Hello,

We sell model aircraft and toys through high-street and online shops, and we want a micro quadcopter with a camera for people of 14 and over who have never flown. They'll fly it in the living room and, on calm days, in the garden, at 5 to 35 °C. We expect to sell 50,000 a year.

It has to fit our gift box, which leaves 150 x 150 x 50 mm for the craft ready to fly, and weigh no more than 65 g with its cell. We want at least 5 minutes in the air on a charge and 30 m of radio reach. It should record 720p video to a microSD card, with no part of the craft in the picture. Walls and furniture must be kept off the blades from every side. It will drop half a metre onto carpet or lawn now and then and should fly on. At dusk the pilot must be able to tell front from back.

It must work with things we already stock: a 2.4 GHz handset (EN 300 328 applies) and a charger for one 3.7 V lithium cell with a BT2.0 plug. At 3.7 V the craft may draw 27 W at full throttle. Owners must be able to change the cell, the card and a propeller without opening the body.

The craft should leave the factory for about 16 euros, without handset and charger.

Our manufacturer is a toy maker with a toolroom, moulding and assembly halls. Around it are the usual suppliers for electronics, printing, springs, pressings, rubber, die castings, machined parts, foam, motors and packaging.

Please send us a proposal.

Regards,
Product manager, flying toys

The designer's answer:

**What the box, the cell and the carpet ask**

I aim at 54 g, so each rotor carries 13.5 g in hover. A beginner needs about twice that at full throttle to stop a fall. At the 65 g limit, the same rotors would have only 1.7 times the weight.

For the drop, I take a stop within 10 mm of carpet: 500 / 10 = 50 g. That is 0.054 x 9.81 x 50 = 26 N, or 6.6 N a foot if it lands flat. The power limit gives 27 / 3.7 = 7.3 A for everything.

**Four rotors that leave the camera a view**

With one rotor straight ahead, its motor would stand in front of the lens. I put the rotors at the corners of a 66 mm square, with the nose between two of them. The lens looks 12° down, and the nearest part of the guard stays about 45° off its axis. An ordinary camera module sees about 33° to its corners.

Larger propellers would save power. But a 65 mm propeller, with the same gaps to its neighbours and guard, makes the craft 151 mm wide and misses the box. I use 54.8 mm, which gives 130.6 mm.

**Torque at the shaft**

Brushless motors last longer, but each needs a three-phase controller, and 16 euros doesn't allow four. I choose coreless brushed motors, 8.5 x 20 mm, with the propeller pressed straight on the 1 mm shaft. Two sintered bushes in the motor guide the shaft.

| | Speed | Torque | Thrust |
|---|---|---|---|
| Hover | 21,000 rpm | 0.7 mN m | 13.5 g |
| Full throttle | 30,000 rpm | 1.3 mN m | 27 g |

The motor is rated at 1.1 mN m and peaks at 5. Hover is well inside the rating. Full throttle is 18% over it, so it is for bursts only.

The propellers are moulded in PP, in two hands so that their torques cancel. Three flats in the bore, 0.46 mm from the axis, yield to the shaft and spare the 3.7 mm hub.

**A body that is also the frame**

A circuit board with four arms could be the whole frame. It would need a blank of about 75 x 75 mm, seven times the area of the 20.4 x 37.6 mm flight board, and the cell and camera would still want a housing. Two ABS shells with 1 mm walls do both jobs for less. They part at z = 22.3 mm, measured from the floor, and lower round the nose and at the flanks.

In each arm a hook of the upper shell snaps under a bar of the lower one, and two 1.4 x 5 mm screws close the waist. The hook's 30° slope takes up play and lets go in a crash.

**Holding a motor without a screw**

Each can goes up into a socket of the upper shell, slotted into four fingers. Two fingers end in lips, and thrust presses the can against them. Ribs in the lower shell stand 0.2 mm under the can.

At stall, 5 mN m on a 4.25 mm radius asks for 1.2 N at the can's skin. The guard's collar helps here: it is 0.06 mm tight on the fingers and closes them on the can. Moulding tolerances and creep of the PP can eat that up, so whether the grip holds 1.2 N isn't shown yet. It has to be worked out for the loosest fit and measured on aged samples.

**A ring round the blades**

Four separate rings would take 787 mm of rim. One outline of four lobes takes about 513 mm, so I use that, in PP, which bends before it cracks. The rim is 1 mm thick and 4 mm high, covers the full height of the blades and stands 2.9 mm from their tips. Four tabs rise 3.4 mm above the hubs, so the propellers stay off a flat floor when the craft lies on its back. In a half-metre fall onto its back, each tab takes 6.6 N. If the guard gives an estimated 1 mm a newton there, as it does sideways, it sinks 6.6 mm and the hubs hit. Its struts must be stiffer.

**Cell, card and camera in one stack**

A hatch in the belly would need a door, and the belly is wanted for the recorder board. The cell therefore slides in from the tail. From the bottom up:

- recorder board on foam tape, z = 9.9 to 10.7 mm
- a polycarbonate liner, 12.9 to 13.7 mm, that keeps the pouch off the sockets below
- the cell, 13.7 to 21.2 mm
- the flight board, 24.7 to 25.5 mm, under the canopy

The cell is 380 mAh at 25C and gives 9.5 A. A 250 mAh cell of the same kind would give 6.25 A, too little for full throttle. An acetal leaf under the flight board drops behind the cell's shoulder.

The card sits in a push-push socket at the stern, in a notch wide enough for a fingertip. The 8 mm lens module lies in a cradle in the nose with a dab of glue, and two ribs of the upper shell bear on its back.

**Leads that reach the right pin**

Motors, lamps and camera have small plugs, so nobody solders inside the body. Two combs in each arm hold the leads clear of hook and seam. All four motor sockets have plus on pin 1. On the flight board the camera has the only five-way socket, so its plug there can't change places with the four-way one of the front lamps. The front lamps are white, the rear ones red and blue.

The aerial is a soldered 31 mm wire, a quarter wave at 2.4 GHz. It passes close to the front lamps' leads at its root, then follows the nose, away from the boards. As it is fixed, the radiated power that we test is the power that we sell.

The battery plug is the only switch. The controller stops all four motors when the link is lost, or when a driven rotor shows no back EMF for 0.1 s.

**Tools for 50,000 a year**

- Shells, guard, propellers and latch are injection moulded. The upper shell needs no slides: holes in the arms let the mould form the hooks. The lower shell has four, for vents and lens hole.
- The feet are pressed in rubber.
- The fork is pressed from steel sheet. The model leaves it out, as it doesn't fly.
- Liner and tape are cut on steel-rule dies.
- The boards are etched and reflowed.
- Motors, cell, lens module, lamps, connectors and screws are bought.

**Assembly and the owner's jobs**

The upper shell lies on its back. Motors, lamps, flight board, power socket and latch go in, then the plugs. Recorder board, lens module and liner go into the lower shell. The camera lead is joined with the two halves side by side, and the body is snapped and screwed shut. Feet, guard, propellers, card and cell follow from outside.

To change a propeller, the owner slides a fork through a 5 mm notch into the 1.1 mm gap between motor and hub. The fork is a 0.8 mm steel pressing, 4.6 mm wide with a 1.4 mm slot for the shaft. Its tips bear on the motor as the owner lifts the handle, and it lies under the craft in the gift box. The guard lifts off once the propellers are off.

**Check against the brief**

- Size: met as drawn, 131 x 131 x 41 mm in the 150 x 150 x 50 mm allowed. The grille and the fork must share the 50 - 41 = 9 mm left in height.
- Mass: to be tested. The target is 54 g, and I estimate 56 g as made. That leaves 65 - 56 = 9 g for the grille, the closer bars, the stiffer struts and the thicker arms.
- Flight time: to be tested. At 60% motor efficiency, with 1.6 W for electronics and lamps, hover takes (4 x 1.54 / 0.6 + 1.6) / 3.7 = 3.2 A, and 0.38 x 60 / 3.2 = 7.1 minutes.
- Power: to be tested. The sum at 3.7 V is 7.3 A or 27 W, with nothing to spare. A freshly charged cell gives more, so the controller caps the motors at 8 A together. With 0.5 A for the rest that makes 8 + 0.5 = 8.5 A, within the battery plug's 9 A, for a little less thrust on a fresh cell. A cap of 9 A would be 0.5 A over the plug's rating.
- Reach of 30 m and EN 300 328: to be tested.
- 720p to microSD: met in picture size, 1280 x 720; the frame rate is to be tested.
- No part of the craft in the picture: met if the lens sees less than 45° off its axis, to be tested on the module we buy.
- Blades shielded all round: met in slow contact from the side, missed above about 0.4 m/s and against a corner that comes from above or below. The guard is soft, an estimated 1 mm a newton, so a faster bump closes the 2.9 mm gap and the blades touch the rim. A wider ring would be softer and heavier. The guard needs closer bars under the blades, clear of the picture, and a clip-on grille over them that braces the rim. Their sizes have to be worked out and tested in bumps at flying speed, and they cost grams and thrust.
- Half-metre drop: missed on one foot and probably on its back, otherwise to be tested. The weak spot is a notch in each arm. With an estimated section modulus of 5.6 mm³ in the lower shell alone, a flat landing gives 6.6 x 12 / 5.6 = 14 MPa. All 26 N on one foot would give 56 MPa, above the roughly 40 MPa at which ABS yields. The arm must be thicker there: 32 N, at the 65 g limit, asks for 32 x 12 / 40 = 9.6 mm³ just to stay at yield. As stop and section are guesses, I want half as much again, 14.4 mm³, and a test drop on one foot. A tail-first landing pushes on the cell with 5 N, about what a latch 1.2 mm thick would hold. The leaf is therefore 1.4 mm thick and holds 5 x (1.4 / 1.2)³ = 7.9 N. The cell also draws harder for it, which is to be tried by hand.
- 5 to 35 °C: to be tested. I estimate the hottest regulator on the recorder board at 123 °C of its 125, with 45 °C air round it. An estimate can easily be 2 °C out, so the board must give that regulator more copper to shed its heat.
- Front told from back: met by colour from above, where the lamps point. Seen level it isn't shown, as clear lamps throw little light sideways. From below the arms hide the lamps' domes, so that view is missed. The lamps must be frosted, lie flat and stand out of the arms' tips. They then no longer point up, so the view from above is to be tested at dusk along with the other two.
- Handset and charger: 2.4 GHz radio and BT2.0 plug fitted; binding to the handset to be tested.
- Cell, card and propeller changed from outside: met, with the fork for the propellers; how hard they draw is to be tried by hand. The card is reached with the cell drawn out.
- 16 euros: not costed. Brushed motors, a small flight board, a frame of two mouldings and four screws in all serve it.

**Before the moulds are cut**

The model that follows has none of these changes yet.

1. Redraw guard, arms, lamps and the recorder board's copper; its release waits for all four.
2. Weigh the craft again and redo thrust and flight time, also before release.

design.py (build123d, millimetres) builds the pieces and their assembly, and ends with product, the parts list, where each made piece names the folder of its shop programs. Its other words: bodies: what moves as one, the first standing still; joins: how the copies of a body hold; joints: a tree, each at 0 in the pose drawn; cables: drawn only; order: each copy with the way it comes from, and how far; show: about six seconds of the product at work; yearly: how many are made in a year; spec: the ratings, loads, sizes and flows of such a product; drives: what moves each axis; balances: it walks, flies, swims or balances. Part 1 of 2:

FILE: design.py
"""Micro camera quadcopter: two shells, a guard and four direct-drive rotors. The nose points to -y, the left side to +x."""

import functools
import math

from build123d import *


# ---------------------------------------------------------------- Airframe
ROTOR_XY = 33  # the rotor axes stand on a 66 mm square
WALL, RIB = 1, 0.9
DRAFT, BOSS_DRAFT, PIN_DRAFT = 1.5, 1, 0.6
LEAD_IN = 0.3
SEAM_Z, ARM_UNDERSIDE_Z = 22.3, 19.2
EDGE_R, UNDER_EDGE_R = 1.8, 0.8

# The plan of both shells is a chain of arcs (centre and radius, negative if hollow) joined by their tangents.
NOSE_ARCS = [(-1.5, -23.9, 4), (0, -13.1, 14), (13.4, -24.2, -3)]  # the two halves meet in a crease
WAIST_ARCS = [(22.5, -7.2, -7), (-24, 0, 40), (22.5, 7.2, -7)]
TAIL_ARCS = [(14.7, 25.3, -3), (-1.6, 17.8, 14), (0, 26, 6)]
ARM_NECK = (-12.5, 15.7, -12)  # along and across the arm, from the rotor axis
ARM_BULGE = (0, -5.9, 12)
ARM_TIP = (10.9, 0, 3)

# Top of the upper shell: the canopy and the crowned arms, blended into one surface.
CROWN_Y, CROWN_Z = 8, 31
NOSE_FALL = (36, 7.4, 2, 5, 20)  # run, drop and power of the crown line; half width of the flat and slope of the sides at its end
TAIL_FALL = (25, 6.4, 2.7, 5, 32)
CANOPY_FLAT, CANOPY_SIDE, CANOPY_RIDGE = 7.6, 39, 2  # at the crown: half width, and slopes in degrees
ARM_TOP_Z, ARM_FALL, ARM_FALL_FROM, ARM_CROWN_R = 26.4, 2.6, -16, 12
BLEND = 0.4

NOSE_SEAM = [(10.4, 18.8), (13.6, SEAM_Z)]  # x, z
FLANK_SEAM = [(-12, SEAM_Z), (-5.4, 19.3), (6.7, SEAM_Z)]  # y, z
FLANK_VENT = [(-5.6, 19.7), (-0.8, 17.3), (7, SEAM_Z - 0.1)]
SEAM_R, VENT_R, FLANK_REACH = 3, 6, 24
SEAM_GAP, SEAM_DEPTH = 0.2, 0.3  # the shadow line between the shells

INTAKE_X, INTAKE_Y, INTAKE_Z = 8.3, -18.5, 25.1
INTAKE_W, INTAKE_H, INTAKE_L, HOOD_LIP, HOOD_NOSE = 3.2, 1.2, 7, 0.4, 1.5

# Belly rows: z, nose y, tail y, half width at the waist and at the stern.
BELLY = [(7.7, -13.5, 15, 6.5, 5.5), (8.2, -17.7, 17.3, 8.8, 7.6), (9.2, -21, 19.2, 10.7, 9.3), (11.2, -23, 20.9, 12.5, 11),
         (14, -24.5, 21.9, 14.2, 11.9), (17, -25.7, 22.5, 15.5, 12.3), (20.6, -26.7, 23, 16.9, 12.6)]
WAIST_Y = -3
BAY_ARCS = [(6.1, -5, 7), (5.5, 24, 5.5)]  # bulge of the camera bay, at its top
BAY_Z, BAY_TOP_Z, BAY_DRAFT, BAY_R = 7.4, 14.5, 9, 3.8
STERN_Y, STERN_LEAN, STERN_R = 20.3, 12, 1.5  # the bay's rear wall, at its foot

# The tray runs out astern and falls away, as a lead-in for the cell.
TRAY_Z, TRAY_BEND_Y, TRAY_END_Y, TRAY_FALL, TRAY_W, TRAY_R = 13.7, 23, 28.5, 12, 22.2, 2
TRAY_UNDERSIDE, TRAY_ROOT_R = [(20.6, 10.6), (21.7, 12.2), (TRAY_END_Y, 11.4)], 1.5  # y, z: thickest at its root
TAIL_GAP_Y, TAIL_GAP_W, TAIL_GAP_R = 18, 25.4, 1.5
FINGER_W, FINGER_FLARE = 11.4, 10  # notch in tray and stern, for a fingertip on the cell or the card
SILL_Y, SILL_Z = 20.2, 10.5  # the notch's floor ramps up to the card socket

# Pod rows: z, half length along the arm, half width.
POD_Z = 3.6
POD = [(POD_Z, 4.5, 4.5), (6.6, 5.2, 4.85), (9.6, 6, 5.2), (12.6, 6.8, 5.45), (15.2, 7.6, 5.7), (17.2, 8.5, 5.9), (18.6, 9.9, 6.2), (19.6, 12.4, 6.6)]
POD_EDGE_R = 0.7
# Vents in a pod, as seen from ahead or from the side: outward from the rotor axis, z.
WINDOW = [(-5, 14.3), (-2.1, 14.3), (-2.1, 18.4), (-5, 18.4)]
WEDGE, WEDGE_FROM = [(0.2, 15.6), (0.8, 15.6), (2.4, 20.8), (-0.5, 20.8)], 4
# V-grooves up the pod: the corner along and across the arm, heading, opening, top.
GROOVES = [((4.5, 3.8), -35, 50, 18), ((-4.4, 3.6), 20, 80, 20.8)]
RELIEF = [(-1.5, 5.5), (2.4, 5)]  # shallow flat under each window: along and across the arm
SLIT_W, SLIT_TOP_Z = 1, 7.5
LEDGE_R, LEDGE_PLAY = 2.9, 0.2  # ribs that catch the motor from below
FOOT_D, FOOT_TOP_D, FOOT_EDGE_R = 7.5, 7.2, 0.4
FOOT_STEM_D, FOOT_BEAD_D, FOOT_BEAD_H = 4.6, 5.4, 1.6

MOTOR_D, MOTOR_L, MOTOR_TOP_Z, SHAFT_D, SHAFT_OUT = 8.5, 20, 31.2, 1, 5  # coreless motor 8520
SOCKET_D, SOCKET_SLOT_W, SOCKET_SLOT_Z = 10.5, 1.8, 26.8  # wall of 1 mm
SOCKET_GRIP, SOCKET_LAND_Z, SOCKET_MOUTH_D = 0.04, 30.2, 6.8  # the fingers grip near their tips, and two end in a lip that stops the motor
FORK_W = 5  # notch in socket and collar, through which the propeller tool gets under the hub

LAMP_S, LAMP_D, LAMP_FLANGE_D, LAMP_FLANGE_H, LAMP_H, LAMP_TOP_Z = 7.2, 3, 3.8, 1, 5.2, 27.4  # T-1 LED
LAMP_LEG, LAMP_LEG_L, LAMP_LEG_PITCH = 0.5, 1.8, 2.54  # the T-1's outer legs stand across the arm, clear of the rib under its flange

# The snap in each arm: a hook of the upper shell under a bar of the lower one.
BAR_S, BAR_W, BAR_Z, BAR_ROOT_Z, BAR_HOLE_L, EYE_R = -10.9, 1, 20.3, 16.4, 2.9, 0.5
NOTCH, NOTCH_FROM = [(-8.6, 17), (-9.6, 19.6), (-11.9, 21.3), (-12, 17)], 2.2  # in the flank toward the waist: along the arm, z
HOOK_T, HOOK_W, HOOK_BARB, HOOK_H, HOOK_PLAY, HOOK_HOLE_L = 1, 1.8, 0.35, 1, 0.05, 2.1
HOOK_RAMP = 30  # the barb's slope takes up the play and lets go in a crash
WEB_L, WEB_T = 6, 1.3  # a web that backs the notch: its length, and its face from the arm's middle

# Two combs in each arm pinch the leads: motor leads on one side of the hook, lamp leads on the other.
COMBS_S, COMB_T, COMB_SLOT_Z, COMB_PINCH = (-14.5, -7.8), 1.75, 24.4, 0.1
MOTOR_WIRE, SIGNAL_WIRE, POWER_WIRE, FLEX_T = 0.6, 0.5, 1.4, 0.2  # AWG 28, 30 and 22

LENS_D, LENS_L, LENS_Y, LENS_Z, LENS_TILT, LENS_SUNK = 8, 4.5, -25.4, 14, 12, 0.2
LENS_BOSS_R, LENS_PLAY, PUPIL_R, PUPIL_DEPTH = 5.1, 0.05, 0.8, 1.2
LENS_SHOULDER = 3.4  # height of the holder's square shoulders over the axis
LENS_RIB_X, LENS_RIB_Y, LENS_RIB_FOOT, LENS_RIB_TOE = 2.8, -18.4, 2.4, 1.8  # two ribs reach down behind the holder and forward over it

SHELL_SCREW_D, SHELL_SCREW_L = 1.4, 5
FLANK_SCREW = (12.9, 0.5)
SCREW_SEAT_Z, BOSS_Z, BOSS_CORED_Z, BOSS_D, TUBE_D, RECESS_D, PILOT_H, PILOT_PLAY = 15.8, 17, 24.1, 3.2, 4.7, 2.9, 0.5, 0.16
BOARD_SCREW_D, BOARD_SCREW_L, TIP_ROOM = 1.2, 4, 0.5
LATCH_SCREW, BOARD_SCREW = (0, -1), (0, 13)  # both hold the flight board

# ---------------------------------------------------------------- Guard
LOBE_R, GUARD_WAIST, GUARD_WAIST_R = 31.3, 49.8, 4.5
RIM_T, RIM_Z, RIM_TOP_Z, RIM_DRAFT = 1, 33, 37, 1
FLANGE_W, FLANGE_T, FLANGE_Z = 1, 0.9, 34.8
TAB_W, TAB_TOP_W, TAB_TOP_Z, TAB_R = 8.8, 4.8, 41, 0.6
POST = [(2.8, RIM_Z + 0.3), (2.5, 31.6), (0.3, 28.3)]  # half width, z
STRUT_Z, STRUT_H, STRUT_W, STRUT_FLAT = 29.5, 2.1, 2.1, 0.6
STRUT_PATH = [(5.3, 0.7), (14, 1.3), (30.5, -3.2)]  # from the rotor axis: outward, sideways
COLLAR_D, COLLAR_Z, COLLAR_TOP_Z, COLLAR_MOUTH_D = 12.1, 27.6, 32, 7.6  # follows the socket
COLLAR_PLAY, COLLAR_GRIP = 0.12, 0.06  # on the diameter: in the bore, and between its four flats
EJECTOR_D, EJECTOR_ANGLE, EJECTOR_AT = 1.6, 49, (8.4, 1.1)  # pads under the flange, and a flat on each side strut

# ---------------------------------------------------------------- Propeller
PROP_Z, HUB_D, HUB_H, PROP_BORE, PROP_BORE_L = 32.3, 3.7, 5.3, 1.04, 3.9
PROP_FLAT = 0.46  # from the axis to the three flats that grip the 1 mm shaft
BLADE_Z, BLADE_EDGE = 2.9, 0.4
BLADE = [(1, 2.6, 26, 1.3), (4, 4.6, 26, 1.1), (8, 7, 20, 1), (13, 8.4, 14, 0.9), (18, 8.2, 10, 0.9), (22.5, 6.9, 8, 0.8), (25.7, 4.9, 7, 0.8), (27.4, 2, 6, 0.7)]

# ---------------------------------------------------------------- Electrics
BOARD_T = 0.8
FLIGHT_Z, FLIGHT_W, FLIGHT_FRONT_Y, FLIGHT_REAR_Y, FLIGHT_RADII = 24.7, 20.4, -15.6, 22, (6, 2)
BOARD_RESTS_Y, BOARD_REST_W, SCREW_PLAY = (-8.6, 16), 0.7, 0.2  # ribs that back the board's edges where plugs are pressed in
EZMATE_PITCH, EZMATE_BACK, EZMATE_MOUTH, EZMATE_H = 1.2, 2, -2.5, 1.6  # Pico-EZmate: the plug is pressed straight toward the board
SOCKETS_X, MOTOR_SOCKETS_Y, FRONT_LAMPS_Y, REAR_LAMPS_Y, CAMERA_SOCKET_Y = 6.9, (-9.6, 14.6), -9.6, 6.8, -2.4
SOCKET_WALL, PLUG_GRIP = 0.3, 0.04
SUPPLY_PADS, SUPPLY_HOLE = [(6.1, 20), (-6.1, 20)], 1.15  # plus, minus
AERIAL_AT, AERIAL_HOLE, AERIAL_D, AERIAL_L = (0, -14.2), 0.6, 0.5, 31
AERIAL_BENDS = [(0, -14.2, 22.9), (0, -25, 22.6), (-5, -24.2, 22), (-9.4, -20.4, 20.6), (-7.4, -18.6, 12.4)]

TAPE_W, TAPE_L, TAPE_T, TAPE_R, TAPES_Y = 12, 4, 1.5, 1, (-5.5, 16.5)
RECORDER_Z, RECORDER_W, RECORDER_FRONT_Y, RECORDER_REAR_Y, RECORDER_RADII = BAY_Z + WALL + TAPE_T, 17, -14.4, 19.6, (2.5, 1)
RECORDER_PLAY, RECORDER_SOCKET = 0.2, (3.2, -3)
FLEX_SOCKET_Y, FLEX_SOCKET = -9.9, (13.2, 1.2, -4.4, 2)  # 20 ways at 0.5 mm: width, back, mouth, height
CARD_SOCKET_Y, CARD_SOCKET_ASIDE, CARD_SOCKET = 10.9, -0.4, (13.85, 7.85, -8.1, 1.7)  # Hirose DM3AT: width, back, mouth, height
CARD_W, CARD_L, CARD_T, CARD_GRIP_T, CARD_FLOOR, CARD_OUT = 11, 15, 0.7, 1, 0.3, 1.6  # microSD

CELL_W, CELL_H, CELL_L, CELL_R, CELL_FRONT_Y = 20, 7.5, 33.5, 0.8, -14.5  # pouch cell 752035
CELL_END_L, CELL_END_H = 4.5, 2.6  # its taped end, with the protection board
PULL_TAB_W, PULL_TAB_L, PULL_TAB_T = 8, 19, 0.2
# The cell's bay has flat walls, 20.8 apart for a cell of up to 20.5, and a rail along each for the floor.
CELL_X, CELL_WALL, CELL_STOP_X, CELL_WALL_Z, CELL_FENCE_Z = 10.4, 1.2, 5.8, 17.5, 21
CELL_WALL_END_Y, CELL_FLARE, CELL_MOUTH_X, LEAD_GAP_Y = 12, 24, 11.1, -5.8
LINER_T, LINER_L, LINER_R, LINER_PLAY = 0.8, 33.5, 1.5, 0.15  # the bay's floor, between the cell and the recorder board
# The latch is a leaf under the flight board. The cell lifts it 1.5 mm by its ramp, and its steeper flank presses on the cell's shoulder; 8 N draws the cell out.
LATCH_W, LATCH_T, LATCH_R, LATCH_PIN, LATCH_PIN_D, LATCH_WELL_H = 7.6, 1.4, 1, (2.7, -1), 1, 1.7
LATCH = [(-3.6, FLIGHT_Z - LATCH_T / 2), (8, FLIGHT_Z - LATCH_T / 2), (9.9, 22.3), (18.1, 22.3), (20.1, 20.1), (23.2, 22.2)]  # its middle line: y, z
POWER_SOCKET, POWER_Y, POWER_Z = (6.4, 3.2, -3.2, 3.4), 28.8, 21.9  # BT2.0, fixed in the tail: width, back, mouth, height
POWER_PITCH, POWER_PIN_D, POWER_PIN_L, POWER_PLUG_OUT, GLUE_GAP = 2.8, 1, 1.8, 6, 0.05

FAR = 60  # how far cutters reach
UP = (Align.CENTER, Align.CENTER, Align.MIN)
ARMS = [Location((ROTOR_XY, end * ROTOR_XY), end * 45) for end in (-1, 1)]  # front and rear left; x runs outward along the arm
LENS_PLANE = Plane(Pos(0, LENS_Y, LENS_Z) * Rot(90 + LENS_TILT, 0, 0))
LENS_BACK = LENS_PLANE.offset(-LENS_SUNK - LENS_L)
INTAKE_PLANE = Plane((INTAKE_X, INTAKE_Y, INTAKE_Z), x_dir=(1, 0, 0), z_dir=(0, -1, 0))
STERN_PLANE = Plane(Pos(0, STERN_Y, BAY_Z) * Rot(-90 - STERN_LEAN, 0, 0))
MOTOR_Z = MOTOR_TOP_Z - MOTOR_L
LAMP_Z = LAMP_TOP_Z - LAMP_H
RECORDER_TOP_Z = RECORDER_Z + BOARD_T
CARD_Z = RECORDER_TOP_Z + CARD_FLOOR
LINER_Z = TRAY_Z - LINER_T
LATCH_Z = FLIGHT_Z - LATCH_T
POWER_BACK_Y, POWER_TOP_Z = POWER_Y - POWER_SOCKET[1], POWER_Z + POWER_SOCKET[3]


# ---------------------------------------------------------------- Tools of the trade
def slope(degrees):
    return math.tan(math.radians(degrees))


def at_z(z):
    return Plane.XY.offset(z)


def slab(x0, x1, y0, y1, z0, z1):
    return Solid.make_box(x1 - x0, y1 - y0, z1 - z0, Plane((x0, y0, z0)))


def pin(d, z0, z1, draft=PIN_DRAFT):
    """A round of diameter d at z0 that widens toward z1."""
    return Solid.make_cone(d / 2, d / 2 + abs(z1 - z0) * slope(draft), abs(z1 - z0), Plane((0, 0, z0), z_dir=(0, 0, z1 - z0)))


def drafted(face, z0, z1, draft):
    """A face of the XY plane, raised or sunk from z0 to z1, narrowing on the way."""
    block = Solid.extrude_taper(face if face.normal_at().Z > 0 else -face, (0, 0, abs(z1 - z0)), draft)
    return (block if z1 > z0 else block.mirror(Plane.XY)).translate((0, 0, z0))


def rib(x0, x1, y0, y1, z0, z1):
    """A rib with its draft, of the given size at its free end z1."""
    more = abs(z1 - z0) * slope(PIN_DRAFT)
    return drafted(Face.make_rect(x1 - x0 + 2 * more, y1 - y0 + 2 * more, Plane(((x0 + x1) / 2, (y0 + y1) / 2, 0))), z0, z1, PIN_DRAFT)


def wall(corners, z0, z1, draft=PIN_DRAFT):
    """A polygon of the XY plane, raised or sunk from z0 to z1 with its draft."""
    return drafted(Face(Wire.make_polygon(corners)), z0, z1, draft)


def belt(arcs, inset=0):
    """The face inside an anticlockwise chain of arcs and their common tangents."""
    wheels = [(Vector(x, y), r - inset) for x, y, r in arcs]
    spans = []
    for (a, ra), (b, rb) in zip(wheels, wheels[1:] + wheels[:1]):
        out = (b - a).normalized().rotate(Axis.Z, -math.degrees(math.acos((ra - rb) / (b - a).length)))
        spans.append((a + out * ra, b + out * rb))
    edges = []
    for (start, end), (following, _) in zip(spans, spans[1:] + spans[:1]):
        edges += [Edge.make_line(start, end), Edge.make_tangent_arc(end, end - start, following)]
    return Face(Wire(edges))


def blend(heights, width):
    """The highest of several surfaces, with rounded valleys between them."""
    top = max(heights)
    return top + width * math.log(sum(math.exp((h - top) / width) for h in heights))


def arch(width, height, legs):
    """Half an ellipse on straight legs."""
    with BuildSketch() as shape:
        with BuildLine():
            EllipticalCenterArc((0, 0), width / 2, height, start_angle=0, arc_size=180)
            Polyline((-width / 2, 0), (-width / 2, -legs), (width / 2, -legs), (width / 2, 0))
        make_face()
    return shape.sketch


def left_side():
    """The shells are symmetric: each is built for x > 0 and mirrored."""
    return slab(0, FAR, -FAR, FAR, -5, 40)


def shell_plan(inset):
    """The plan's left half, closed a little beyond the middle."""
    flank = [ARM_NECK, ARM_BULGE]
    arm = [(s, -t, r) for s, t, r in flank] + [ARM_TIP] + flank[::-1]
    front, rear = ([(*tuple((place * Pos(s, t)).position)[:2], r) for s, t, r in arm] for place in ARMS)
    return belt(NOSE_ARCS + front + WAIST_ARCS + rear + TAIL_ARCS + [(-2, 0, 6)], inset)


@functools.cache
def over_seam(vent=False):
    """All that lies above the rim of the upper shell or, with the flank vent, above that of the lower one."""
    split_y, top = FLANK_SEAM[0][0] - 2, left_side().bounding_box().max.Z
    with BuildSketch() as crescent:
        Polygon(*FLANK_VENT, (0, SEAM_Z), align=None)
        fillet(crescent.vertices().sort_by(Axis.Y)[0], VENT_R)
    with BuildPart() as above:
        with BuildSketch(Plane.XZ.offset(-split_y)) as nose:
            Polygon((0, NOSE_SEAM[0][1]), *NOSE_SEAM, (FAR, SEAM_Z), (FAR, top), (0, top), align=None)
            fillet(nose.vertices().filter_by_position(Axis.X, 1, FAR - 1), SEAM_R)
        extrude(amount=FAR + split_y)
        with BuildSketch(Plane.YZ) as flank:
            Polygon((split_y, SEAM_Z), *FLANK_SEAM, (FAR, SEAM_Z), (FAR, top), (split_y, top), align=None)
            fillet(flank.vertices().filter_by_position(Axis.X, split_y + 1, 0), SEAM_R)
            if vent:
                add(crescent.sketch)
        extrude(amount=FLANK_REACH)
        add(slab(FLANK_REACH, FAR, split_y, FAR, SEAM_Z, top))
    return above.part


# ---------------------------------------------------------------- Upper shell
@functools.cache
def over_rim():
    """All that lies above the upper shell's rim, whose outer edge stands clear of the lower shell."""
    land = Solid.extrude(shell_plan(SEAM_DEPTH), (0, 0, CROWN_Z))
    return over_seam().translate((0, 0, SEAM_GAP)) + (over_seam() & land)


def deck_z(x, y):
    """Height of the upper shell's top."""
    x = math.hypot(x, 0.5)
    run, drop, power, end_flat, end_side = NOSE_FALL if y < CROWN_Y else TAIL_FALL
    share = abs(y - CROWN_Y) / run
    flat = CANOPY_FLAT + (end_flat - CANOPY_FLAT) * share**2
    side = CANOPY_SIDE + (end_side - CANOPY_SIDE) * min(share, 1.2) ** 2
    canopy = CROWN_Z - drop * share**power - slope(CANOPY_RIDGE) * x - slope(side) * blend((0, x - flat), BLEND)
    along, across = (x + abs(y) - 2 * ROTOR_XY) / math.sqrt(2), (x - abs(y)) / math.sqrt(2)
    crown_r = ARM_CROWN_R + blend((0, ARM_NECK[0] - along), 2) / 2
    arm = ARM_TOP_Z - slope(ARM_FALL) * blend((0, along - ARM_FALL_FROM), 3) - across**2 / (2 * crown_r)
    return blend((canopy, arm, BOSS_Z), BLEND)


@functools.cache
def dome(depth):
    """The upper body, solid, at that depth under its skin."""
    def height(x, y):
        return deck_z(x, y) - depth * math.hypot(1, deck_z(x + 0.5, y) - deck_z(x - 0.5, y), deck_z(x, y + 0.5) - deck_z(x, y - 0.5))

    across, along = [*range(-10, 16, 2), *range(16, 47, 3)], range(-46, 47, 2)
    deck = Shell.make_loft([Wire([Edge.make_spline([(x, y, height(x, y)) for x in across], parameters=across)]) for y in along]).face()
    low = LENS_Z - LENS_D / 2 - depth
    walls = drafted(shell_plan(depth - (SEAM_Z - low) * slope(DRAFT)), low, CROWN_Z + 2, DRAFT)
    body = min(walls.split(deck, Keep.BOTH), key=lambda piece: piece.center().Z).solid()
    top = body.faces().filter_by(GeomType.BSPLINE)[0]
    return body.fillet(EDGE_R - depth, top.edges()) & left_side()


@functools.cache
def upper_skin():
    """The upper body with its motor sockets and intake hood."""
    with BuildPart() as skin:
        add(dome(0))
        with Locations(*ARMS):
            add(pin(SOCKET_D - 2 * (COLLAR_TOP_Z - MOTOR_TOP_Z) * slope(BOSS_DRAFT), COLLAR_TOP_Z, SEAM_Z, BOSS_DRAFT))
        loft([INTAKE_PLANE.offset(-back) * arch(INTAKE_W + 2 * thick, INTAKE_H + thick, 1.5) for back, thick in ((0, HOOD_LIP), (HOOD_NOSE, WALL), (INTAKE_L, WALL))], ruled=True)
    return skin.part


def fork_notch():
    """Open toward the hull, down to the motor's face."""
    return rib(-COLLAR_D, 0, -FORK_W / 2, FORK_W / 2, COLLAR_TOP_Z + 1, MOTOR_TOP_Z)


@functools.cache
def upper_openings():
    """What is sunk into the upper shell from above."""
    with BuildPart() as arm:
        with BuildSketch(at_z(BAR_Z - 2)) as hole:  # frees the barb of the hook, and forms its slope
            with Locations((BAR_S - HOOK_PLAY, 0)):
                Rectangle(HOOK_HOLE_L, HOOK_W + 0.2, align=(Align.MIN, Align.CENTER))
            fillet(hole.vertices().group_by(Axis.X)[-1], HOOK_W / 2)
        extrude(amount=ARM_TOP_Z - BAR_Z + 3, taper=-BOSS_DRAFT)
        split(bisect_by=Plane((BAR_S, 0, BAR_Z), z_dir=(slope(HOOK_RAMP), 0, 1)))
        add([pin(SOCKET_MOUTH_D, MOTOR_TOP_Z, COLLAR_TOP_Z + 1), fork_notch()])  # these leave a lip on the two inner fingers
        add(slab(0, SOCKET_D, -SOCKET_D, SOCKET_D, MOTOR_TOP_Z, COLLAR_TOP_Z + 1))
        for turn in (0, 90):  # slots that let the collar close the socket
            add(rib(-SOCKET_D / 2 - 0.3, SOCKET_D / 2 + 0.3, -SOCKET_SLOT_W / 2, SOCKET_SLOT_W / 2, COLLAR_TOP_Z + 1, SOCKET_SLOT_Z), rotation=(0, 0, turn))
        with Locations((LAMP_S, 0, LAMP_Z + LAMP_FLANGE_H / 2)):
            Cylinder(LAMP_D / 2 - 0.02, LAMP_TOP_Z - LAMP_Z - 1, align=UP)
    with BuildPart() as openings:
        with Locations(*ARMS):
            add(arm.part)
        with BuildSketch(at_z(INTAKE_Z)):  # the trough that leads into the intake
            with Locations((INTAKE_X, INTAKE_Y + 0.1)):
                Rectangle(INTAKE_W + 0.2, INTAKE_L, align=(Align.CENTER, Align.MAX))
        extrude(amount=3, taper=-20)
    return openings.part


def screw_boss(screw_d, z, cored_z):
    """A boss that hangs from the roof down to z. Its pilot is 0.8 of the thread-forming screw at the middle of the thread."""
    pilot = 0.8 * screw_d - 2 * (cored_z - z - 1.2 * screw_d) * slope(BOSS_DRAFT)
    with BuildPart() as boss:
        add(pin(BOSS_D, z, CROWN_Z + 1, BOSS_DRAFT))
        chamfer(boss.edges().sort_by(Axis.Z)[0], LEAD_IN)
        add(pin(pilot, cored_z, z, BOSS_DRAFT), mode=Mode.SUBTRACT)
    return boss.part


def motor_bore():
    """Takes the 8.5 mm can from below, up to the lips."""
    land, clear = (MOTOR_D - SOCKET_GRIP) / 2, MOTOR_D / 2 + 0.03
    with BuildPart() as bore:
        with BuildSketch(Plane.XZ):
            Polygon((0, SEAM_Z), (clear + (SOCKET_LAND_Z - SEAM_Z) * slope(BOSS_DRAFT), SEAM_Z), (clear, SOCKET_LAND_Z - LEAD_IN), (land, SOCKET_LAND_Z),
                    (land - (MOTOR_TOP_Z - SOCKET_LAND_Z) * slope(BOSS_DRAFT), MOTOR_TOP_Z), (0, MOTOR_TOP_Z), align=None)
        revolve(axis=Axis.Z)
    return bore.part


def comb(s):
    """A rib across the arm, with a slot for a pair of leads on each side."""
    with BuildPart() as teeth:
        add(rib(s - RIB / 2, s + RIB / 2, -SOCKET_D / 2, SOCKET_D / 2, ARM_TOP_Z, SEAM_Z + SEAM_GAP))
        for t, lead in ((COMB_T, MOTOR_WIRE), (-COMB_T, SIGNAL_WIRE)):
            half = lead - COMB_PINCH / 2
            with BuildSketch(Plane.YZ.offset(s)):
                side = [(half + LEAD_IN, SEAM_Z), (half + 0.02, SEAM_Z + 3 * LEAD_IN), (half, COMB_SLOT_Z)]
                Polygon(*[(t + w, z) for w, z in side], *[(t - w, z) for w, z in side[::-1]], align=None)
            extrude(amount=RIB, both=True, mode=Mode.SUBTRACT)
    return teeth.part


def lens_rib():
    """Bears on the lens holder's back, above and below its axis, and on its shoulder."""
    over = LENS_SHOULDER + LENS_PLAY
    foot, corner, toe = (LENS_BACK.from_local_coords((0, up, ahead)) for up, ahead in ((-LENS_RIB_FOOT, -LENS_PLAY), (over, -LENS_PLAY), (over, LENS_RIB_TOE)))
    with BuildPart() as blade:
        with BuildSketch(Plane.YZ):
            Polygon((foot.Y + LEAD_IN / 2, foot.Z - LEAD_IN), (LENS_RIB_Y + 1, foot.Z - LEAD_IN), (LENS_RIB_Y + 1, CROWN_Z), (toe.Y - LEAD_IN, CROWN_Z),
                    (toe.Y, toe.Z), (corner.Y, corner.Z), (foot.Y, foot.Z), align=None)
        extrude(amount=LENS_D)
        add(rib(LENS_RIB_X - RIB / 2, LENS_RIB_X + RIB / 2, LENS_Y, LENS_RIB_Y, CROWN_Z, foot.Z - 1), mode=Mode.INTERSECT)
    return blade.part


def power_seat():
    """The room of the power socket, out through the tail."""
    half = POWER_SOCKET[0] / 2 + GLUE_GAP
    return rib(-half, half, POWER_BACK_Y, POWER_Y + POWER_SOCKET[0], POWER_Z, POWER_TOP_Z) & left_side()


@functools.cache
def upper_hollow():
    """The room under the upper shell, between its bosses, seats, combs and hooks."""
    hook_s, hook_z = BAR_S - HOOK_PLAY, BAR_Z - HOOK_H
    with BuildPart() as arm:
        with BuildSketch(Plane.XZ):  # hook
            Polygon((hook_s - HOOK_T, hook_z), (hook_s - 0.1, hook_z), (BAR_S + HOOK_BARB, BAR_Z - HOOK_BARB), (BAR_S + HOOK_BARB, BAR_Z + 0.2),
                    (hook_s, BAR_Z + 0.2), (hook_s, ARM_TOP_Z), (hook_s - HOOK_T - 0.3, ARM_TOP_Z), align=None)
        extrude(amount=HOOK_W, both=True)
        add(rib(BAR_S - 2, BAR_S + 1, -HOOK_W / 2, HOOK_W / 2, ARM_TOP_Z, hook_z), mode=Mode.INTERSECT)
        with BuildSketch(at_z(LAMP_Z + LAMP_FLANGE_H)):  # seat of the lamp's flange
            with Locations((LAMP_S - 1, 0)):
                SlotCenterToCenter(2, LAMP_D + 2 * WALL)
        extrude(amount=3)
        add([comb(s) for s in COMBS_S])
    cheek_x = POWER_SOCKET[0] / 2 + GLUE_GAP
    with BuildPart() as inside:
        add(rib(-RIB / 2, RIB / 2, POWER_BACK_Y - POWER_PIN_L, POWER_Y + POWER_SOCKET[0], CROWN_Z, SEAM_Z + SEAM_GAP))  # backs the power socket, between its pins
        add(rib(cheek_x - 0.1, cheek_x + WALL, POWER_BACK_Y + 0.1, POWER_Y + POWER_SOCKET[0], CROWN_Z, SEAM_Z + SEAM_GAP))
        for y in BOARD_RESTS_Y:
            add(rib(FLIGHT_W / 2 - BOARD_REST_W, FLANK_SCREW[0], y - RIB / 2, y + RIB / 2, CROWN_Z, FLIGHT_Z + BOARD_T))
        with Locations(*ARMS):
            add(arm.part)
        add(slab(INTAKE_X - 3, INTAKE_X + 3, INTAKE_Y - 4, INTAKE_Y, INTAKE_Z - WALL, CROWN_Z))  # floor of the intake
        add(lens_rib())
        with Locations(FLANK_SCREW):
            add(screw_boss(SHELL_SCREW_D, BOSS_Z, BOSS_CORED_Z))
        with Locations(LATCH_SCREW):
            add(screw_boss(SHELL_SCREW_D, FLIGHT_Z + BOARD_T, LATCH_Z + SHELL_SCREW_L + TIP_ROOM))
        with Locations(BOARD_SCREW):
            add(screw_boss(BOARD_SCREW_D, FLIGHT_Z + BOARD_T, FLIGHT_Z + BOARD_SCREW_L + TIP_ROOM))
    with BuildPart() as hollow:
        add(dome(WALL))
        extrude(INTAKE_PLANE * arch(INTAKE_W, INTAKE_H, 3), amount=1 - INTAKE_L)
        add(left_side() - over_rim())
        add(inside.part, mode=Mode.SUBTRACT)
        with Locations(*ARMS):
            add(motor_bore())
        add(power_seat())
    return hollow.part


def make_upper_shell():
    with BuildPart() as shell:
        add(upper_skin())
        add(upper_openings(), mode=Mode.SUBTRACT)
        add(upper_hollow(), mode=Mode.SUBTRACT)
        mirror(about=Plane.YZ)
    return shell.part


# ---------------------------------------------------------------- Lower shell
def sunk(rows, depth):
    """Rows (z and sizes) of a loft that widens upward, moved inward by depth."""
    moved = []
    for k, (z, *sizes) in enumerate(rows):
        before, after = rows[max(k - 1, 0)], rows[min(k + 1, len(rows) - 1)]
        leans = [math.atan2(abs(b - a), after[0] - before[0]) for a, b in zip(before[1:], after[1:])]
        rise = math.sin(sum(leans) / len(leans))
        steps = [depth * (1 - rise * math.sin(lean)) / math.cos(lean) for lean in leans]
        moved.append((z + depth * rise, *(size - math.copysign(step, size) for size, step in zip(sizes, steps))))
    return moved


def belly_ring(z, nose, tail, waist, stern):
    """An egg-shaped level of the belly."""
    run = WAIST_Y - nose
    half = [(0.38 * waist, nose + 0.04 * run), (0.73 * waist, nose + 0.22 * run), (0.94 * waist, nose + 0.6 * run), (waist, WAIST_Y),
            (0.6 * waist + 0.4 * stern, 0.45 * tail), (stern, 0.8 * tail), (0.7 * stern, 0.98 * tail)]
    ring = [(0, nose), *half, (0, tail), *[(-x, y) for x, y in half[::-1]]]
    return Wire([Edge.make_spline([(x, y, z) for x, y in ring[-4:] + ring[:-4]], periodic=True, parameters=list(range(len(ring) + 1)))])


@functools.cache
def hull(depth):
    """The lower body, solid, at that depth under its skin: arms, belly, camera bay and pods."""
    top = SEAM_Z + 2 + depth
    pod = Solid.make_loft([Wire([Edge.make_ellipse(a, b, at_z(z))]) for z, a, b in sunk(POD, depth)])
    if depth:
        pod = pod.split(at_z(POD_Z + depth))
    else:
        pod = pod.fillet(POD_EDGE_R, pod.faces().sort_by(Axis.Z)[0].edges())
    bay = drafted(belt(BAY_ARCS + [(-x, y, r) for x, y, r in BAY_ARCS[::-1]], depth), BAY_TOP_Z, BAY_Z + depth, BAY_DRAFT)
    bay = bay.fillet(BAY_R - depth, bay.faces().sort_by(Axis.Z)[0].edges()).split(STERN_PLANE.offset(-depth), Keep.BOTTOM)
    bay = bay.fillet(STERN_R - depth, bay.faces().sort_by(Axis.Y)[-1].edges().sort_by(Axis.Z)[:-1])
    if depth:
        arms = slab(-FAR, FAR, -FAR, FAR, ARM_UNDERSIDE_Z + depth, top + 1)
    else:
        arms = Solid.extrude(at_z(ARM_UNDERSIDE_Z) * shell_plan(-0.1), (0, 0, top + 1 - ARM_UNDERSIDE_Z))
        arms = arms.fillet(UNDER_EDGE_R, arms.faces().sort_by(Axis.Z)[0].edges())
    with BuildPart() as body:
        add(arms)
        add(Solid.make_loft([belly_ring(*row) for row in sunk(BELLY, depth)]))
        add(bay)
        with Locations(*ARMS):
            add(pod)
        add(drafted(shell_plan(depth - (top - SEAM_Z) * slope(DRAFT)), top, 0, DRAFT) & left_side(), mode=Mode.INTERSECT)
    return body.part


def cradle(radius, height):
    """A U that is open upward, with draft on its sides."""
    flare = radius + height * slope(DRAFT)
    with BuildSketch() as shape:
        with BuildLine():
            ThreePointArc((-radius, 0), (0, -radius), (radius, 0))
            Polyline((radius, 0), (flare, height), (-flare, height), (-radius, 0))
        make_face()
    return shape.sketch


@functools.cache
def lower_skin():
    """The lower body with its lens boss and battery tray."""
    with BuildPart() as tray:
        with BuildSketch(Plane.YZ) as side:
            Polygon((TAIL_GAP_Y, TRAY_UNDERSIDE[0][1]), *TRAY_UNDERSIDE, (TRAY_END_Y, BAY_TOP_Z), (TAIL_GAP_Y, BAY_TOP_Z), align=None)
            fillet(side.vertices().sort_by_distance((*TRAY_UNDERSIDE[1], 0))[0], TRAY_ROOT_R)
        extrude(amount=TRAY_W)
        with BuildSketch(mode=Mode.PRIVATE) as plan:
            with Locations((0, TRAY_END_Y)):
                RectangleRounded(TRAY_W, TRAY_W, TRAY_R, align=(Align.CENTER, Align.MAX))
        add(drafted(plan.face(), BAY_TOP_Z - LEAD_IN, BAY_Z, BAY_DRAFT), mode=Mode.INTERSECT)
    with BuildPart() as fittings:
        extrude(Pos(0, LENS_Y - 2, LENS_Z) * Rot(90, 0, 0) * cradle(LENS_BOSS_R, ARM_UNDERSIDE_Z - LENS_Z + 0.3), amount=-9)
        split(bisect_by=LENS_PLANE, keep=Keep.BOTTOM)
        add(left_side(), mode=Mode.INTERSECT)
        add(tray.part)
    with BuildPart() as skin:
        add(hull(0))
        add(fittings.part)
    return skin.part


@functools.cache
def tail_gap():
    """The open stern: the cell's flared mouth over the tray, and the finger notch down to the card."""
    top, end_y, front_y = SEAM_Z + 4, TRAY_END_Y + 4, RECORDER_REAR_Y - 0.5
    with BuildPart() as notch:
        with BuildSketch(Plane.YZ):
            Polygon((front_y, SILL_Z), (SILL_Y, SILL_Z), (SILL_Y + 1, SILL_Z - 1), (end_y, SILL_Z - 1), (end_y, top), (front_y, top), align=None)
        extrude(amount=FINGER_W, both=True)
        half = [(FINGER_W / 2, front_y), (FINGER_W / 2 + (end_y - front_y) * slope(FINGER_FLARE), end_y)]
        add(wall([*half, *[(-x, y) for x, y in half[::-1]]], SILL_Z - 1, BAY_TOP_Z, -DRAFT), mode=Mode.INTERSECT)
    with BuildPart() as gap:
        with BuildSketch(Plane.YZ) as side:
            Polygon((TAIL_GAP_Y, TRAY_Z), (TRAY_BEND_Y, TRAY_Z), (end_y, TRAY_Z - (end_y - TRAY_BEND_Y) * slope(TRAY_FALL)), (end_y, top),
                    (TAIL_GAP_Y - (top - TRAY_Z) * slope(PIN_DRAFT), top), align=None)
            fillet(side.vertices().sort_by_distance((TAIL_GAP_Y, TRAY_Z, 0))[0], TAIL_GAP_R)
        extrude(amount=TAIL_GAP_W, both=True)
        add(rib(-TAIL_GAP_W / 2, TAIL_GAP_W / 2, 0, FAR, top, BAY_Z), mode=Mode.INTERSECT)
        half = [(CELL_X, TAIL_GAP_Y - 2), (CELL_MOUTH_X, TAIL_GAP_Y), (CELL_MOUTH_X, TRAY_BEND_Y - 1)]
        add(wall([*half, *[(-x, y) for x, y in half[::-1]]], TRAY_Z, top, -PIN_DRAFT))
        add(notch.part)
        add(left_side(), mode=Mode.INTERSECT)
    return gap.part


def cell_bay():
    """The left side of the cell's bay: stop, walls, and the rail that carries the floor and locates the recorder board.
    The camera lead rises through the gap ahead of the screw tube."""
    reach, stop_y, outer, run = 20, CELL_FRONT_Y - 0.1, CELL_X + CELL_WALL, 6
    flared, rail_x = CELL_X + run * slope(CELL_FLARE), RECORDER_W / 2 + RECORDER_PLAY
    with BuildPart() as bay:
        add(rib(CELL_STOP_X, outer - 0.2, stop_y - WALL, stop_y, POD_Z, CELL_FENCE_Z))  # the flat cable passes inside it
        add(rib(CELL_X + LEAD_IN, reach, stop_y - RIB, stop_y, POD_Z, CELL_WALL_Z))
        add(wall([(CELL_X, stop_y - LEAD_IN), (outer, stop_y - LEAD_IN), (outer, LEAD_GAP_Y), (CELL_X + LEAD_IN, LEAD_GAP_Y), (CELL_X, LEAD_GAP_Y - 1)], BAY_Z + 2, CELL_FENCE_Z))
        add(wall([(CELL_X, FLANK_SCREW[1] - 1), (outer, FLANK_SCREW[1] - 1), (outer, CELL_WALL_END_Y - 0.2), (flared + CELL_WALL, CELL_WALL_END_Y + run - 0.2),
                  (flared, CELL_WALL_END_Y + run), (CELL_X, CELL_WALL_END_Y)], BAY_Z + 1, CELL_WALL_Z))
        for y0, y1 in ((stop_y - LEAD_IN, LEAD_GAP_Y - 1), (FLANK_SCREW[1] - 0.8, STERN_Y + 2)):
            add(rib(rail_x, rail_x + RIB, y0, y1, POD_Z, LINER_Z))
    return bay.part


@functools.cache
def lower_hollow():
    """The room in the lower shell, between its ribs, bars and screw tubes."""
    with BuildPart() as arm:
        for turn in (-90, 0, 90):
            add(rib(LEDGE_R, MOTOR_D, -WALL / 2, WALL / 2, POD_Z, MOTOR_Z - LEDGE_PLAY), rotation=(0, 0, turn))
        add(rib(LAMP_S + LAMP_FLANGE_D / 2 - 0.5, ARM_TIP[0] + ARM_TIP[2], -RIB / 2, RIB / 2, BAR_ROOT_Z, LAMP_Z - 0.1))  # holds the lamp up
        add(slab(BAR_S, BAR_S + BAR_W, -6, 6, BAR_ROOT_Z, SEAM_Z + 4))
    web = wall([(BAR_S + BAR_W / 2, WEB_T), (BAR_S + BAR_W / 2, SOCKET_D / 2), (BAR_S - WEB_L - 3, SOCKET_D / 2), (BAR_S - WEB_L / 2, WEB_T)], BAR_ROOT_Z, SEAM_Z + 1)
    with BuildPart() as inside:
        with Locations(*ARMS):
            add(arm.part)
        add([ARMS[0] * web, ARMS[1] * web.mirror(Plane.XZ), cell_bay()])
        with Locations(FLANK_SCREW):
            add(pin(TUBE_D, BOSS_Z + PILOT_H, POD_Z))
    with BuildPart() as hollow:
        add(hull(WALL))
        extrude(LENS_PLANE.offset(-WALL) * cradle(LENS_D / 2 + LENS_PLAY, LENS_D / 2 + 1), amount=-LENS_L - WALL)
        add(inside.part, mode=Mode.SUBTRACT)
        with Locations(FLANK_SCREW):  # pilot for the boss of the upper shell, in the tube and in the leaning flank beside it
            add(pin(BOSS_D + PILOT_PLAY, BOSS_Z, SEAM_Z, BOSS_DRAFT))
        add(tail_gap())
        add(over_seam(vent=True))
        add(left_side(), mode=Mode.INTERSECT)
    return hollow.part


@functools.cache
def lower_openings():
    """What is sunk into the lower shell from below."""
    with BuildPart() as arm:
        for corner, heading, opening, top in GROOVES:
            with BuildSketch(mode=Mode.PRIVATE) as vee:
                with Locations(Location(corner, heading)):
                    Polygon((0, 0), (4 * slope(opening / 2), 4), (-4 * slope(opening / 2), 4), align=None)
            add(drafted(vee.face(), POD_Z + 1, top, PIN_DRAFT))
        add(wall([*RELIEF, *[(s, t + 2) for s, t in RELIEF[::-1]]], POD_Z + 4, WINDOW[0][1] + LEAD_IN))
        mirror(about=Plane.XZ)
        add(rib(-MOTOR_D, -1, -SLIT_W / 2, SLIT_W / 2, 0, SLIT_TOP_Z))
        Cylinder(FOOT_STEM_D / 2, POD_Z + WALL + 0.1, align=UP)
        with BuildSketch(mode=Mode.PRIVATE) as eye:  # under the bar
            with Locations((BAR_S + BAR_W + 0.15, 0)):
                RectangleRounded(BAR_HOLE_L, HOOK_W + 0.3, EYE_R, align=(Align.MAX, Align.CENTER))
        add(drafted(eye.face(), BAR_ROOT_Z, BAR_Z, PIN_DRAFT))
    with BuildPart() as notch:
        with BuildSketch(Plane.XZ.offset(NOTCH_FROM)) as outline:
            Polygon(*NOTCH, align=None)
            fillet(outline.vertices().sort_by(Axis.Y)[-1], 0.5)
        extrude(amount=3)
    with BuildPart() as screw:
        add(pin(RECESS_D, SCREW_SEAT_Z, POD_Z))
        with Locations((0, 0, SCREW_SEAT_Z)):
            Cylinder(SHELL_SCREW_D / 2 + 0.1, BOSS_Z - SCREW_SEAT_Z + 0.1, align=UP)
    with BuildPart() as openings:
        with Locations(*ARMS):
            add(arm.part)
        add([ARMS[0] * notch.part.mirror(Plane.XZ), ARMS[1] * notch.part])
        with Locations(FLANK_SCREW):
            add(screw.part)
        add(left_side(), mode=Mode.INTERSECT)
    return openings.part


def pod_vents():
    """The window and the wedge of the front left pod, out toward the nose."""
    with BuildPart() as vents:
        for outline, start in ((WINDOW, 0), (WEDGE, WEDGE_FROM)):
            with BuildSketch(Plane.XZ.offset(ROTOR_XY + start)):
                with Locations((ROTOR_XY, 0)):
                    Polygon(*outline, align=None)
            extrude(amount=FAR - ROTOR_XY - start)
    return vents.part


def side_vents():
    """The same in both left pods, out toward the side."""
    front = pod_vents().mirror(Plane((0, 0, 0), z_dir=(1, 1, 0)))
    return front + front.mirror(Plane.XZ)


def lens_hole():
    """The hole for the 8 mm lens barrel, out through the nose."""
    with BuildPart() as hole:
        with BuildSketch(Plane.XZ.offset(-LENS_Y - 3)):
            with Locations((0, LENS_Z + 0.1)):
                Circle(LENS_D / 2 + LENS_PLAY)
        extrude(amount=FAR + LENS_Y + 3)
        split(bisect_by=LENS_PLANE.offset(-WALL - 0.1))
    return hole.part


def make_lower_shell():
    with BuildPart() as shell:
        add(lower_skin())
        add(lower_openings(), mode=Mode.SUBTRACT)
        add(lens_hole(), mode=Mode.SUBTRACT)
        add(lower_hollow(), mode=Mode.SUBTRACT)
        add([pod_vents(), pod_vents().mirror(Plane.XZ), side_vents()], mode=Mode.SUBTRACT)
        mirror(about=Plane.YZ)
    return shell.part


# ---------------------------------------------------------------- Guard, propellers, feet
GUARD_MID_Z = FLANGE_Z + FLANGE_T / 2


def guard_plan(inset):
    """Four lobes round the rotors, joined by hollow waists."""
    quarter = [(Vector(GUARD_WAIST, 0), -GUARD_WAIST_R), (Vector(ROTOR_XY, ROTOR_XY), LOBE_R)]
    return belt([(*tuple(centre.rotate(Axis.Z, turn))[:2], r) for turn in range(0, 360, 90) for centre, r in quarter], inset)


@functools.cache
def guard_inside(low):
    """The room within the rim, from above down to low."""
    top = TAB_TOP_Z + 2
    return drafted(guard_plan(RIM_T - (top - GUARD_MID_Z) * slope(RIM_DRAFT)), top, low, RIM_DRAFT)


def collar_bore():
    """Pushed on the motor socket until a lip meets the outer fingers. A flat presses each finger on the can, and the ring between the flats is the spring."""
    def radius(across, z):
        return across / 2 + (MOTOR_TOP_Z - z) * slope(BOSS_DRAFT)

    clear, flats = SOCKET_D + COLLAR_PLAY, SOCKET_D - COLLAR_GRIP
    with BuildPart() as bore:
        add(pin(2 * radius(clear, COLLAR_TOP_Z), COLLAR_TOP_Z, COLLAR_Z, BOSS_DRAFT))
        side = 2 * radius(flats, COLLAR_Z)
        add(drafted(Face.make_rect(side, side), COLLAR_Z, COLLAR_TOP_Z + 1, BOSS_DRAFT), rotation=(0, 0, 45), mode=Mode.INTERSECT)
        add(slab(-LEAD_IN, COLLAR_D, -COLLAR_D, COLLAR_D, MOTOR_TOP_Z, COLLAR_TOP_Z), mode=Mode.SUBTRACT)
        with Locations((0, 0, COLLAR_Z)):
            Cylinder(COLLAR_MOUTH_D / 2, COLLAR_TOP_Z - COLLAR_Z, align=UP)
            Cone(radius(clear, COLLAR_Z) + LEAD_IN / 2, flats / 2, 2 * LEAD_IN, align=UP)
        add(fork_notch(), mode=Mode.SUBTRACT)
    return bore.part

def make_guard():
    hub, struts = Pos(ROTOR_XY, -ROTOR_XY), (0, -90)
    with BuildPart() as profile:  # what stays of the rim's wall: the band, a tab on the diagonal and two posts
        add(slab(0, 2 * FAR, -2 * FAR, 0, RIM_Z, RIM_TOP_Z))
        with BuildSketch(Plane(hub * Rot(0, 0, -45) * Plane.YZ.offset(LOBE_R).location)) as tab:
            Polygon((-TAB_W / 2, RIM_TOP_Z), (TAB_W / 2, RIM_TOP_Z), (TAB_TOP_W / 2, TAB_TOP_Z), (-TAB_TOP_W / 2, TAB_TOP_Z), align=None)
            fillet(tab.vertices().group_by(Axis.Y)[-1], TAB_R)
        extrude(amount=3, both=True)
        with BuildSketch(*[Plane(hub * Rot(0, 0, turn) * Plane.YZ.offset(LOBE_R).location) for turn in struts]) as post:
            with Locations((STRUT_PATH[-1][1], 0)):
                Polygon(*POST[::-1], *[(-w, z) for w, z in POST], align=None)
            fillet(post.vertices().group_by(Axis.Y)[1], 3)
        extrude(amount=3, both=True)
    with BuildPart() as strut:
        with BuildLine() as path:
            ThreePointArc(*[(x, y, STRUT_Z) for x, y in STRUT_PATH])
        with BuildSketch(Plane(path.line @ 0, x_dir=(0, 0, 1), z_dir=path.line % 0)):
            half = [(-STRUT_H / 2, STRUT_FLAT / 2), (0, STRUT_W / 2), (STRUT_H / 2, STRUT_FLAT / 2)]
            Polygon(*[(-u, -v) for u, v in half[::-1]], *half[::-1], align=None)
        sweep()
    with BuildPart() as collar:
        with BuildSketch(Plane.XZ):
            Polygon((0, COLLAR_Z), (COLLAR_D / 2, COLLAR_Z), (COLLAR_D / 2 + 0.05, STRUT_Z), (COLLAR_D / 2, COLLAR_TOP_Z), (0, COLLAR_TOP_Z), align=None)
        revolve(axis=Axis.Z)
    with BuildPart() as guard:
        add(drafted(guard_plan(0), GUARD_MID_Z, TAB_TOP_Z + 1, RIM_DRAFT))
        add(drafted(guard_plan(0), GUARD_MID_Z, COLLAR_Z, RIM_DRAFT))
        add(profile.part, mode=Mode.INTERSECT)
        extrude(at_z(FLANGE_Z) * guard_plan(-FLANGE_W), amount=FLANGE_T, dir=(0, 0, 1))
        pads = [hub * Rot(0, 0, turn) * Pos(LOBE_R, 0) for turn in (EJECTOR_ANGLE, -90 - EJECTOR_ANGLE)]
        with Locations(*pads, (GUARD_WAIST - GUARD_WAIST_R, 0), (0, GUARD_WAIST_R - GUARD_WAIST)):
            add(pin(EJECTOR_D, RIM_Z, GUARD_MID_Z))
        add(guard_inside(COLLAR_Z - 1), mode=Mode.SUBTRACT)
        with Locations(*[hub * Rot(0, 0, turn) for turn in struts]):
            add(strut.part)
        with Locations(hub * Pos(*EJECTOR_AT, STRUT_Z + STRUT_H / 2 - LEAD_IN)):
            Cylinder(STRUT_W / 2 + 0.2, 1, align=UP, mode=Mode.SUBTRACT)
        with Locations(ARMS[0]):
            add(collar.part)
            add([collar_bore(), fork_notch()], mode=Mode.SUBTRACT)
        add(slab(0, 2 * FAR, -2 * FAR, 0, 0, FAR), mode=Mode.INTERSECT)
        mirror(about=Plane.YZ)
        mirror(about=Plane.XZ)
    return guard.part


def on_chord(angle, ahead, above):
    """A point of a blade's section, ahead of its middle along the chord and above the chord."""
    cosine = math.cos(math.radians(angle))
    return (ahead * cosine, BLADE_Z + ahead * cosine * slope(angle) + above / cosine)


def make_propeller_b():
    """Turns anticlockwise, seen from above."""
    with BuildPart() as propeller:
        for radius, chord, angle, thick in BLADE:
            half, edge = chord / 2, BLADE_EDGE / 2
            with BuildSketch(Plane.YZ.offset(radius)):
                with BuildLine():
                    Polyline(*[on_chord(angle, *at) for at in ((-half, edge), (-half, -edge), (half, -edge), (half, edge))])
                    Spline(*[on_chord(angle, *at) for at in ((half, edge), (half / 4, thick - edge), (-half, edge))])
                make_face()
        blade = loft()
        add(blade, rotation=(0, 0, 180))
        with BuildSketch(Plane.XZ) as hub:
            Polygon((PROP_FLAT + LEAD_IN, 0), (HUB_D / 2 - 0.05, 0), (HUB_D / 2, BLADE_Z), (HUB_D / 2 - 0.05, HUB_H), (0, HUB_H), (0, PROP_FLAT + LEAD_IN), align=None)
            fillet(hub.vertices().group_by(Axis.Y)[-1].sort_by(Axis.X)[-1], 0.8)
        revolve(axis=Axis.Z)
        with BuildSketch():  # the flats yield to the shaft and spare the hub
            Circle(PROP_BORE / 2)
            RegularPolygon(PROP_FLAT, 3, major_radius=False, mode=Mode.INTERSECT)
        extrude(amount=PROP_BORE_L, mode=Mode.SUBTRACT)
    return propeller.part


def make_propeller_a():
    """Turns clockwise, seen from above."""
    with BuildPart() as propeller:
        add(make_propeller_b())
        mirror(about=Plane.XZ, mode=Mode.REPLACE)
    return propeller.part


def make_foot():
    stem, bead_z = FOOT_STEM_D / 2 + 0.04, POD_Z + WALL
    with BuildPart() as foot:
        with BuildSketch(Plane.XZ) as half:
            Polygon((0, 0), (FOOT_D / 2, 0), (FOOT_TOP_D / 2, POD_Z), (stem, POD_Z), (stem, bead_z), (FOOT_BEAD_D / 2, bead_z), (FOOT_BEAD_D / 2, bead_z + 0.4),
                    (stem - LEAD_IN, bead_z + FOOT_BEAD_H), (0, bead_z + FOOT_BEAD_H), align=None)
            fillet(half.vertices().sort_by(Axis.X)[-1], FOOT_EDGE_R)
        revolve(axis=Axis.Z)
    return foot.part


# ---------------------------------------------------------------- Boards, tape, liner and latch
def board_blank(width, front, rear, radii):
    with BuildSketch() as blank:
        with Locations((0, (front + rear) / 2)):
            Rectangle(width, rear - front)
        for end, radius in zip((0, -1), radii):
            fillet(blank.vertices().group_by(Axis.Y)[end], radius)
    return blank.sketch


# Bare holes of the flight board: place and diameter
FLIGHT_HOLES = [(LATCH_SCREW, SHELL_SCREW_D + SCREW_PLAY), (BOARD_SCREW, BOARD_SCREW_D + SCREW_PLAY), (LATCH_PIN, LATCH_PIN_D + SCREW_PLAY)]


def make_flight_board():
    with BuildPart() as board:
        with BuildSketch():
            add(board_blank(FLIGHT_W, FLIGHT_FRONT_Y, FLIGHT_REAR_Y, FLIGHT_RADII))
            for at, diameter in (*FLIGHT_HOLES, *[(pad, SUPPLY_HOLE) for pad in SUPPLY_PADS], (AERIAL_AT, AERIAL_HOLE)):
                with Locations(at):
                    Circle(diameter / 2, mode=Mode.SUBTRACT)
        extrude(amount=BOARD_T)
    return board.part


def make_recorder_board():
    with BuildPart() as board:
        extrude(board_blank(RECORDER_W, RECORDER_FRONT_Y, RECORDER_REAR_Y, RECORDER_RADII), amount=BOARD_T)
    return board.part


def die_cut(width, length, thick, radius):
    with BuildPart() as strip:
        with BuildSketch():
            RectangleRounded(width, length, radius)
        extrude(amount=thick)
    return strip.part


def make_foam_tape():
    return die_cut(TAPE_W, TAPE_L, TAPE_T, TAPE_R)


def make_cell_liner():
    return die_cut(2 * (CELL_X - LINER_PLAY), LINER_L, LINER_T, LINER_R)


def latch_line():
    """The latch's middle line in the plane of y and z, drawn on past both ends."""
    first, *bends, last = (Vector(point) for point in LATCH)
    return Wire(FilletPolyline(first - (LATCH_W, 0), *bends, last + (last - bends[-1]) * 2, radius=LATCH_R).edges())


def make_cell_latch():
    line = latch_line()
    with BuildPart() as latch:
        with BuildSketch(Plane.YZ):
            trace(line, LATCH_T)
        extrude(amount=LATCH_W, both=True)
        with BuildSketch():
            add(board_blank(LATCH_W, LATCH[0][0], LATCH[-1][0], (LATCH_R, LATCH_R)))
            with Locations(LATCH_SCREW):
                Circle((SHELL_SCREW_D + SCREW_PLAY) / 2, mode=Mode.SUBTRACT)
        extrude(amount=CROWN_Z, mode=Mode.INTERSECT)
        with BuildPart(mode=Mode.PRIVATE) as well:  # keeps the pouch off the screw's head
            with BuildSketch(Plane.XZ) as half:
                Polygon((RECESS_D / 2, 0), (RECESS_D / 2, -LATCH_WELL_H), (RECESS_D / 2 + RIB, -LATCH_WELL_H), (RECESS_D / 2 + WALL, 0), align=None)
                fillet(half.vertices().group_by(Axis.Y)[0], LEAD_IN)
            revolve(axis=Axis.Z)
        with Locations((*LATCH_SCREW, LATCH_Z)):
            add(well.part)
        with Locations((*LATCH_PIN, FLIGHT_Z)):  # clocks the latch in the board
            Cone(LATCH_PIN_D / 2 + 0.05, LATCH_PIN_D / 2 - 0.05, BOARD_T - 0.1, align=UP)
    return latch.part


# ---------------------------------------------------------------- Bought parts
# Plugs, sockets and the cell are their outer shapes without contacts, and the screws have no thread drawn
def turned(*rings):
    """Rings (inner radius, outer radius, z0, z1) as one piece."""
    with BuildPart() as piece:
        with BuildSketch(Plane.XZ):
            for inner, outer, z0, z1 in rings:
                with Locations((inner, z0)):
                    Rectangle(outer - inner, z1 - z0, align=(Align.MIN, Align.MIN))
        revolve(axis=Axis.Z)
    return piece.part


# Inside the motor, as radii and heights over its end
CAN_T, CAP_H, STEM_R, STEM_Z, BUSH_R, BUSH_L = 0.35, 1, 1.35, 5.6, 1, 1.8
MAGNET_R, MAGNET_TOP, COIL_R, COIL_T, COIL_Z, COIL_TOP, COMMUTATOR_R = 2.9, 17, 3.15, 0.5, 4, 18.8, 0.9


def make_motor_can():
    can = MOTOR_D / 2
    with BuildPart() as piece:
        add(turned((can - CAN_T, can, 0, MOTOR_L), (BUSH_R, can, MOTOR_L - 0.5, MOTOR_L), (BUSH_R, STEM_R, STEM_Z, MOTOR_L), (STEM_R, MAGNET_R, STEM_Z, MAGNET_TOP)))
        chamfer(piece.edges().filter_by(GeomType.CIRCLE).group_by(Axis.Z)[-1].sort_by(SortBy.RADIUS)[-1], LEAD_IN)
    return piece.part


def make_motor_bush():
    return turned((SHAFT_D / 2 + 0.015, BUSH_R, 0, BUSH_L))


def make_motor_cap():
    with BuildPart() as cap:
        Cylinder(MOTOR_D / 2 - CAN_T, CAP_H, align=UP)
        for turn in (0, 180):  # brushes on their posts
            add([slab(-0.2, 2.6, COMMUTATOR_R + 0.02, COMMUTATOR_R + 0.15, 2, 3), slab(2.2, 3, 0.5, 1.5, CAP_H, 3)], rotation=(0, 0, turn))
    return cap.part


def make_motor_rotor():
    return turned((0, SHAFT_D / 2, CAP_H, MOTOR_L + SHAFT_OUT), (0, COMMUTATOR_R, 1.6, COIL_Z), (0, COIL_R, COIL_Z, COIL_Z + 1), (COIL_R, COIL_R + COIL_T, COIL_Z, COIL_TOP))


def lamp_legs(count):
    return [(k / (count - 1) - 0.5) * LAMP_LEG_PITCH for k in range(count)]
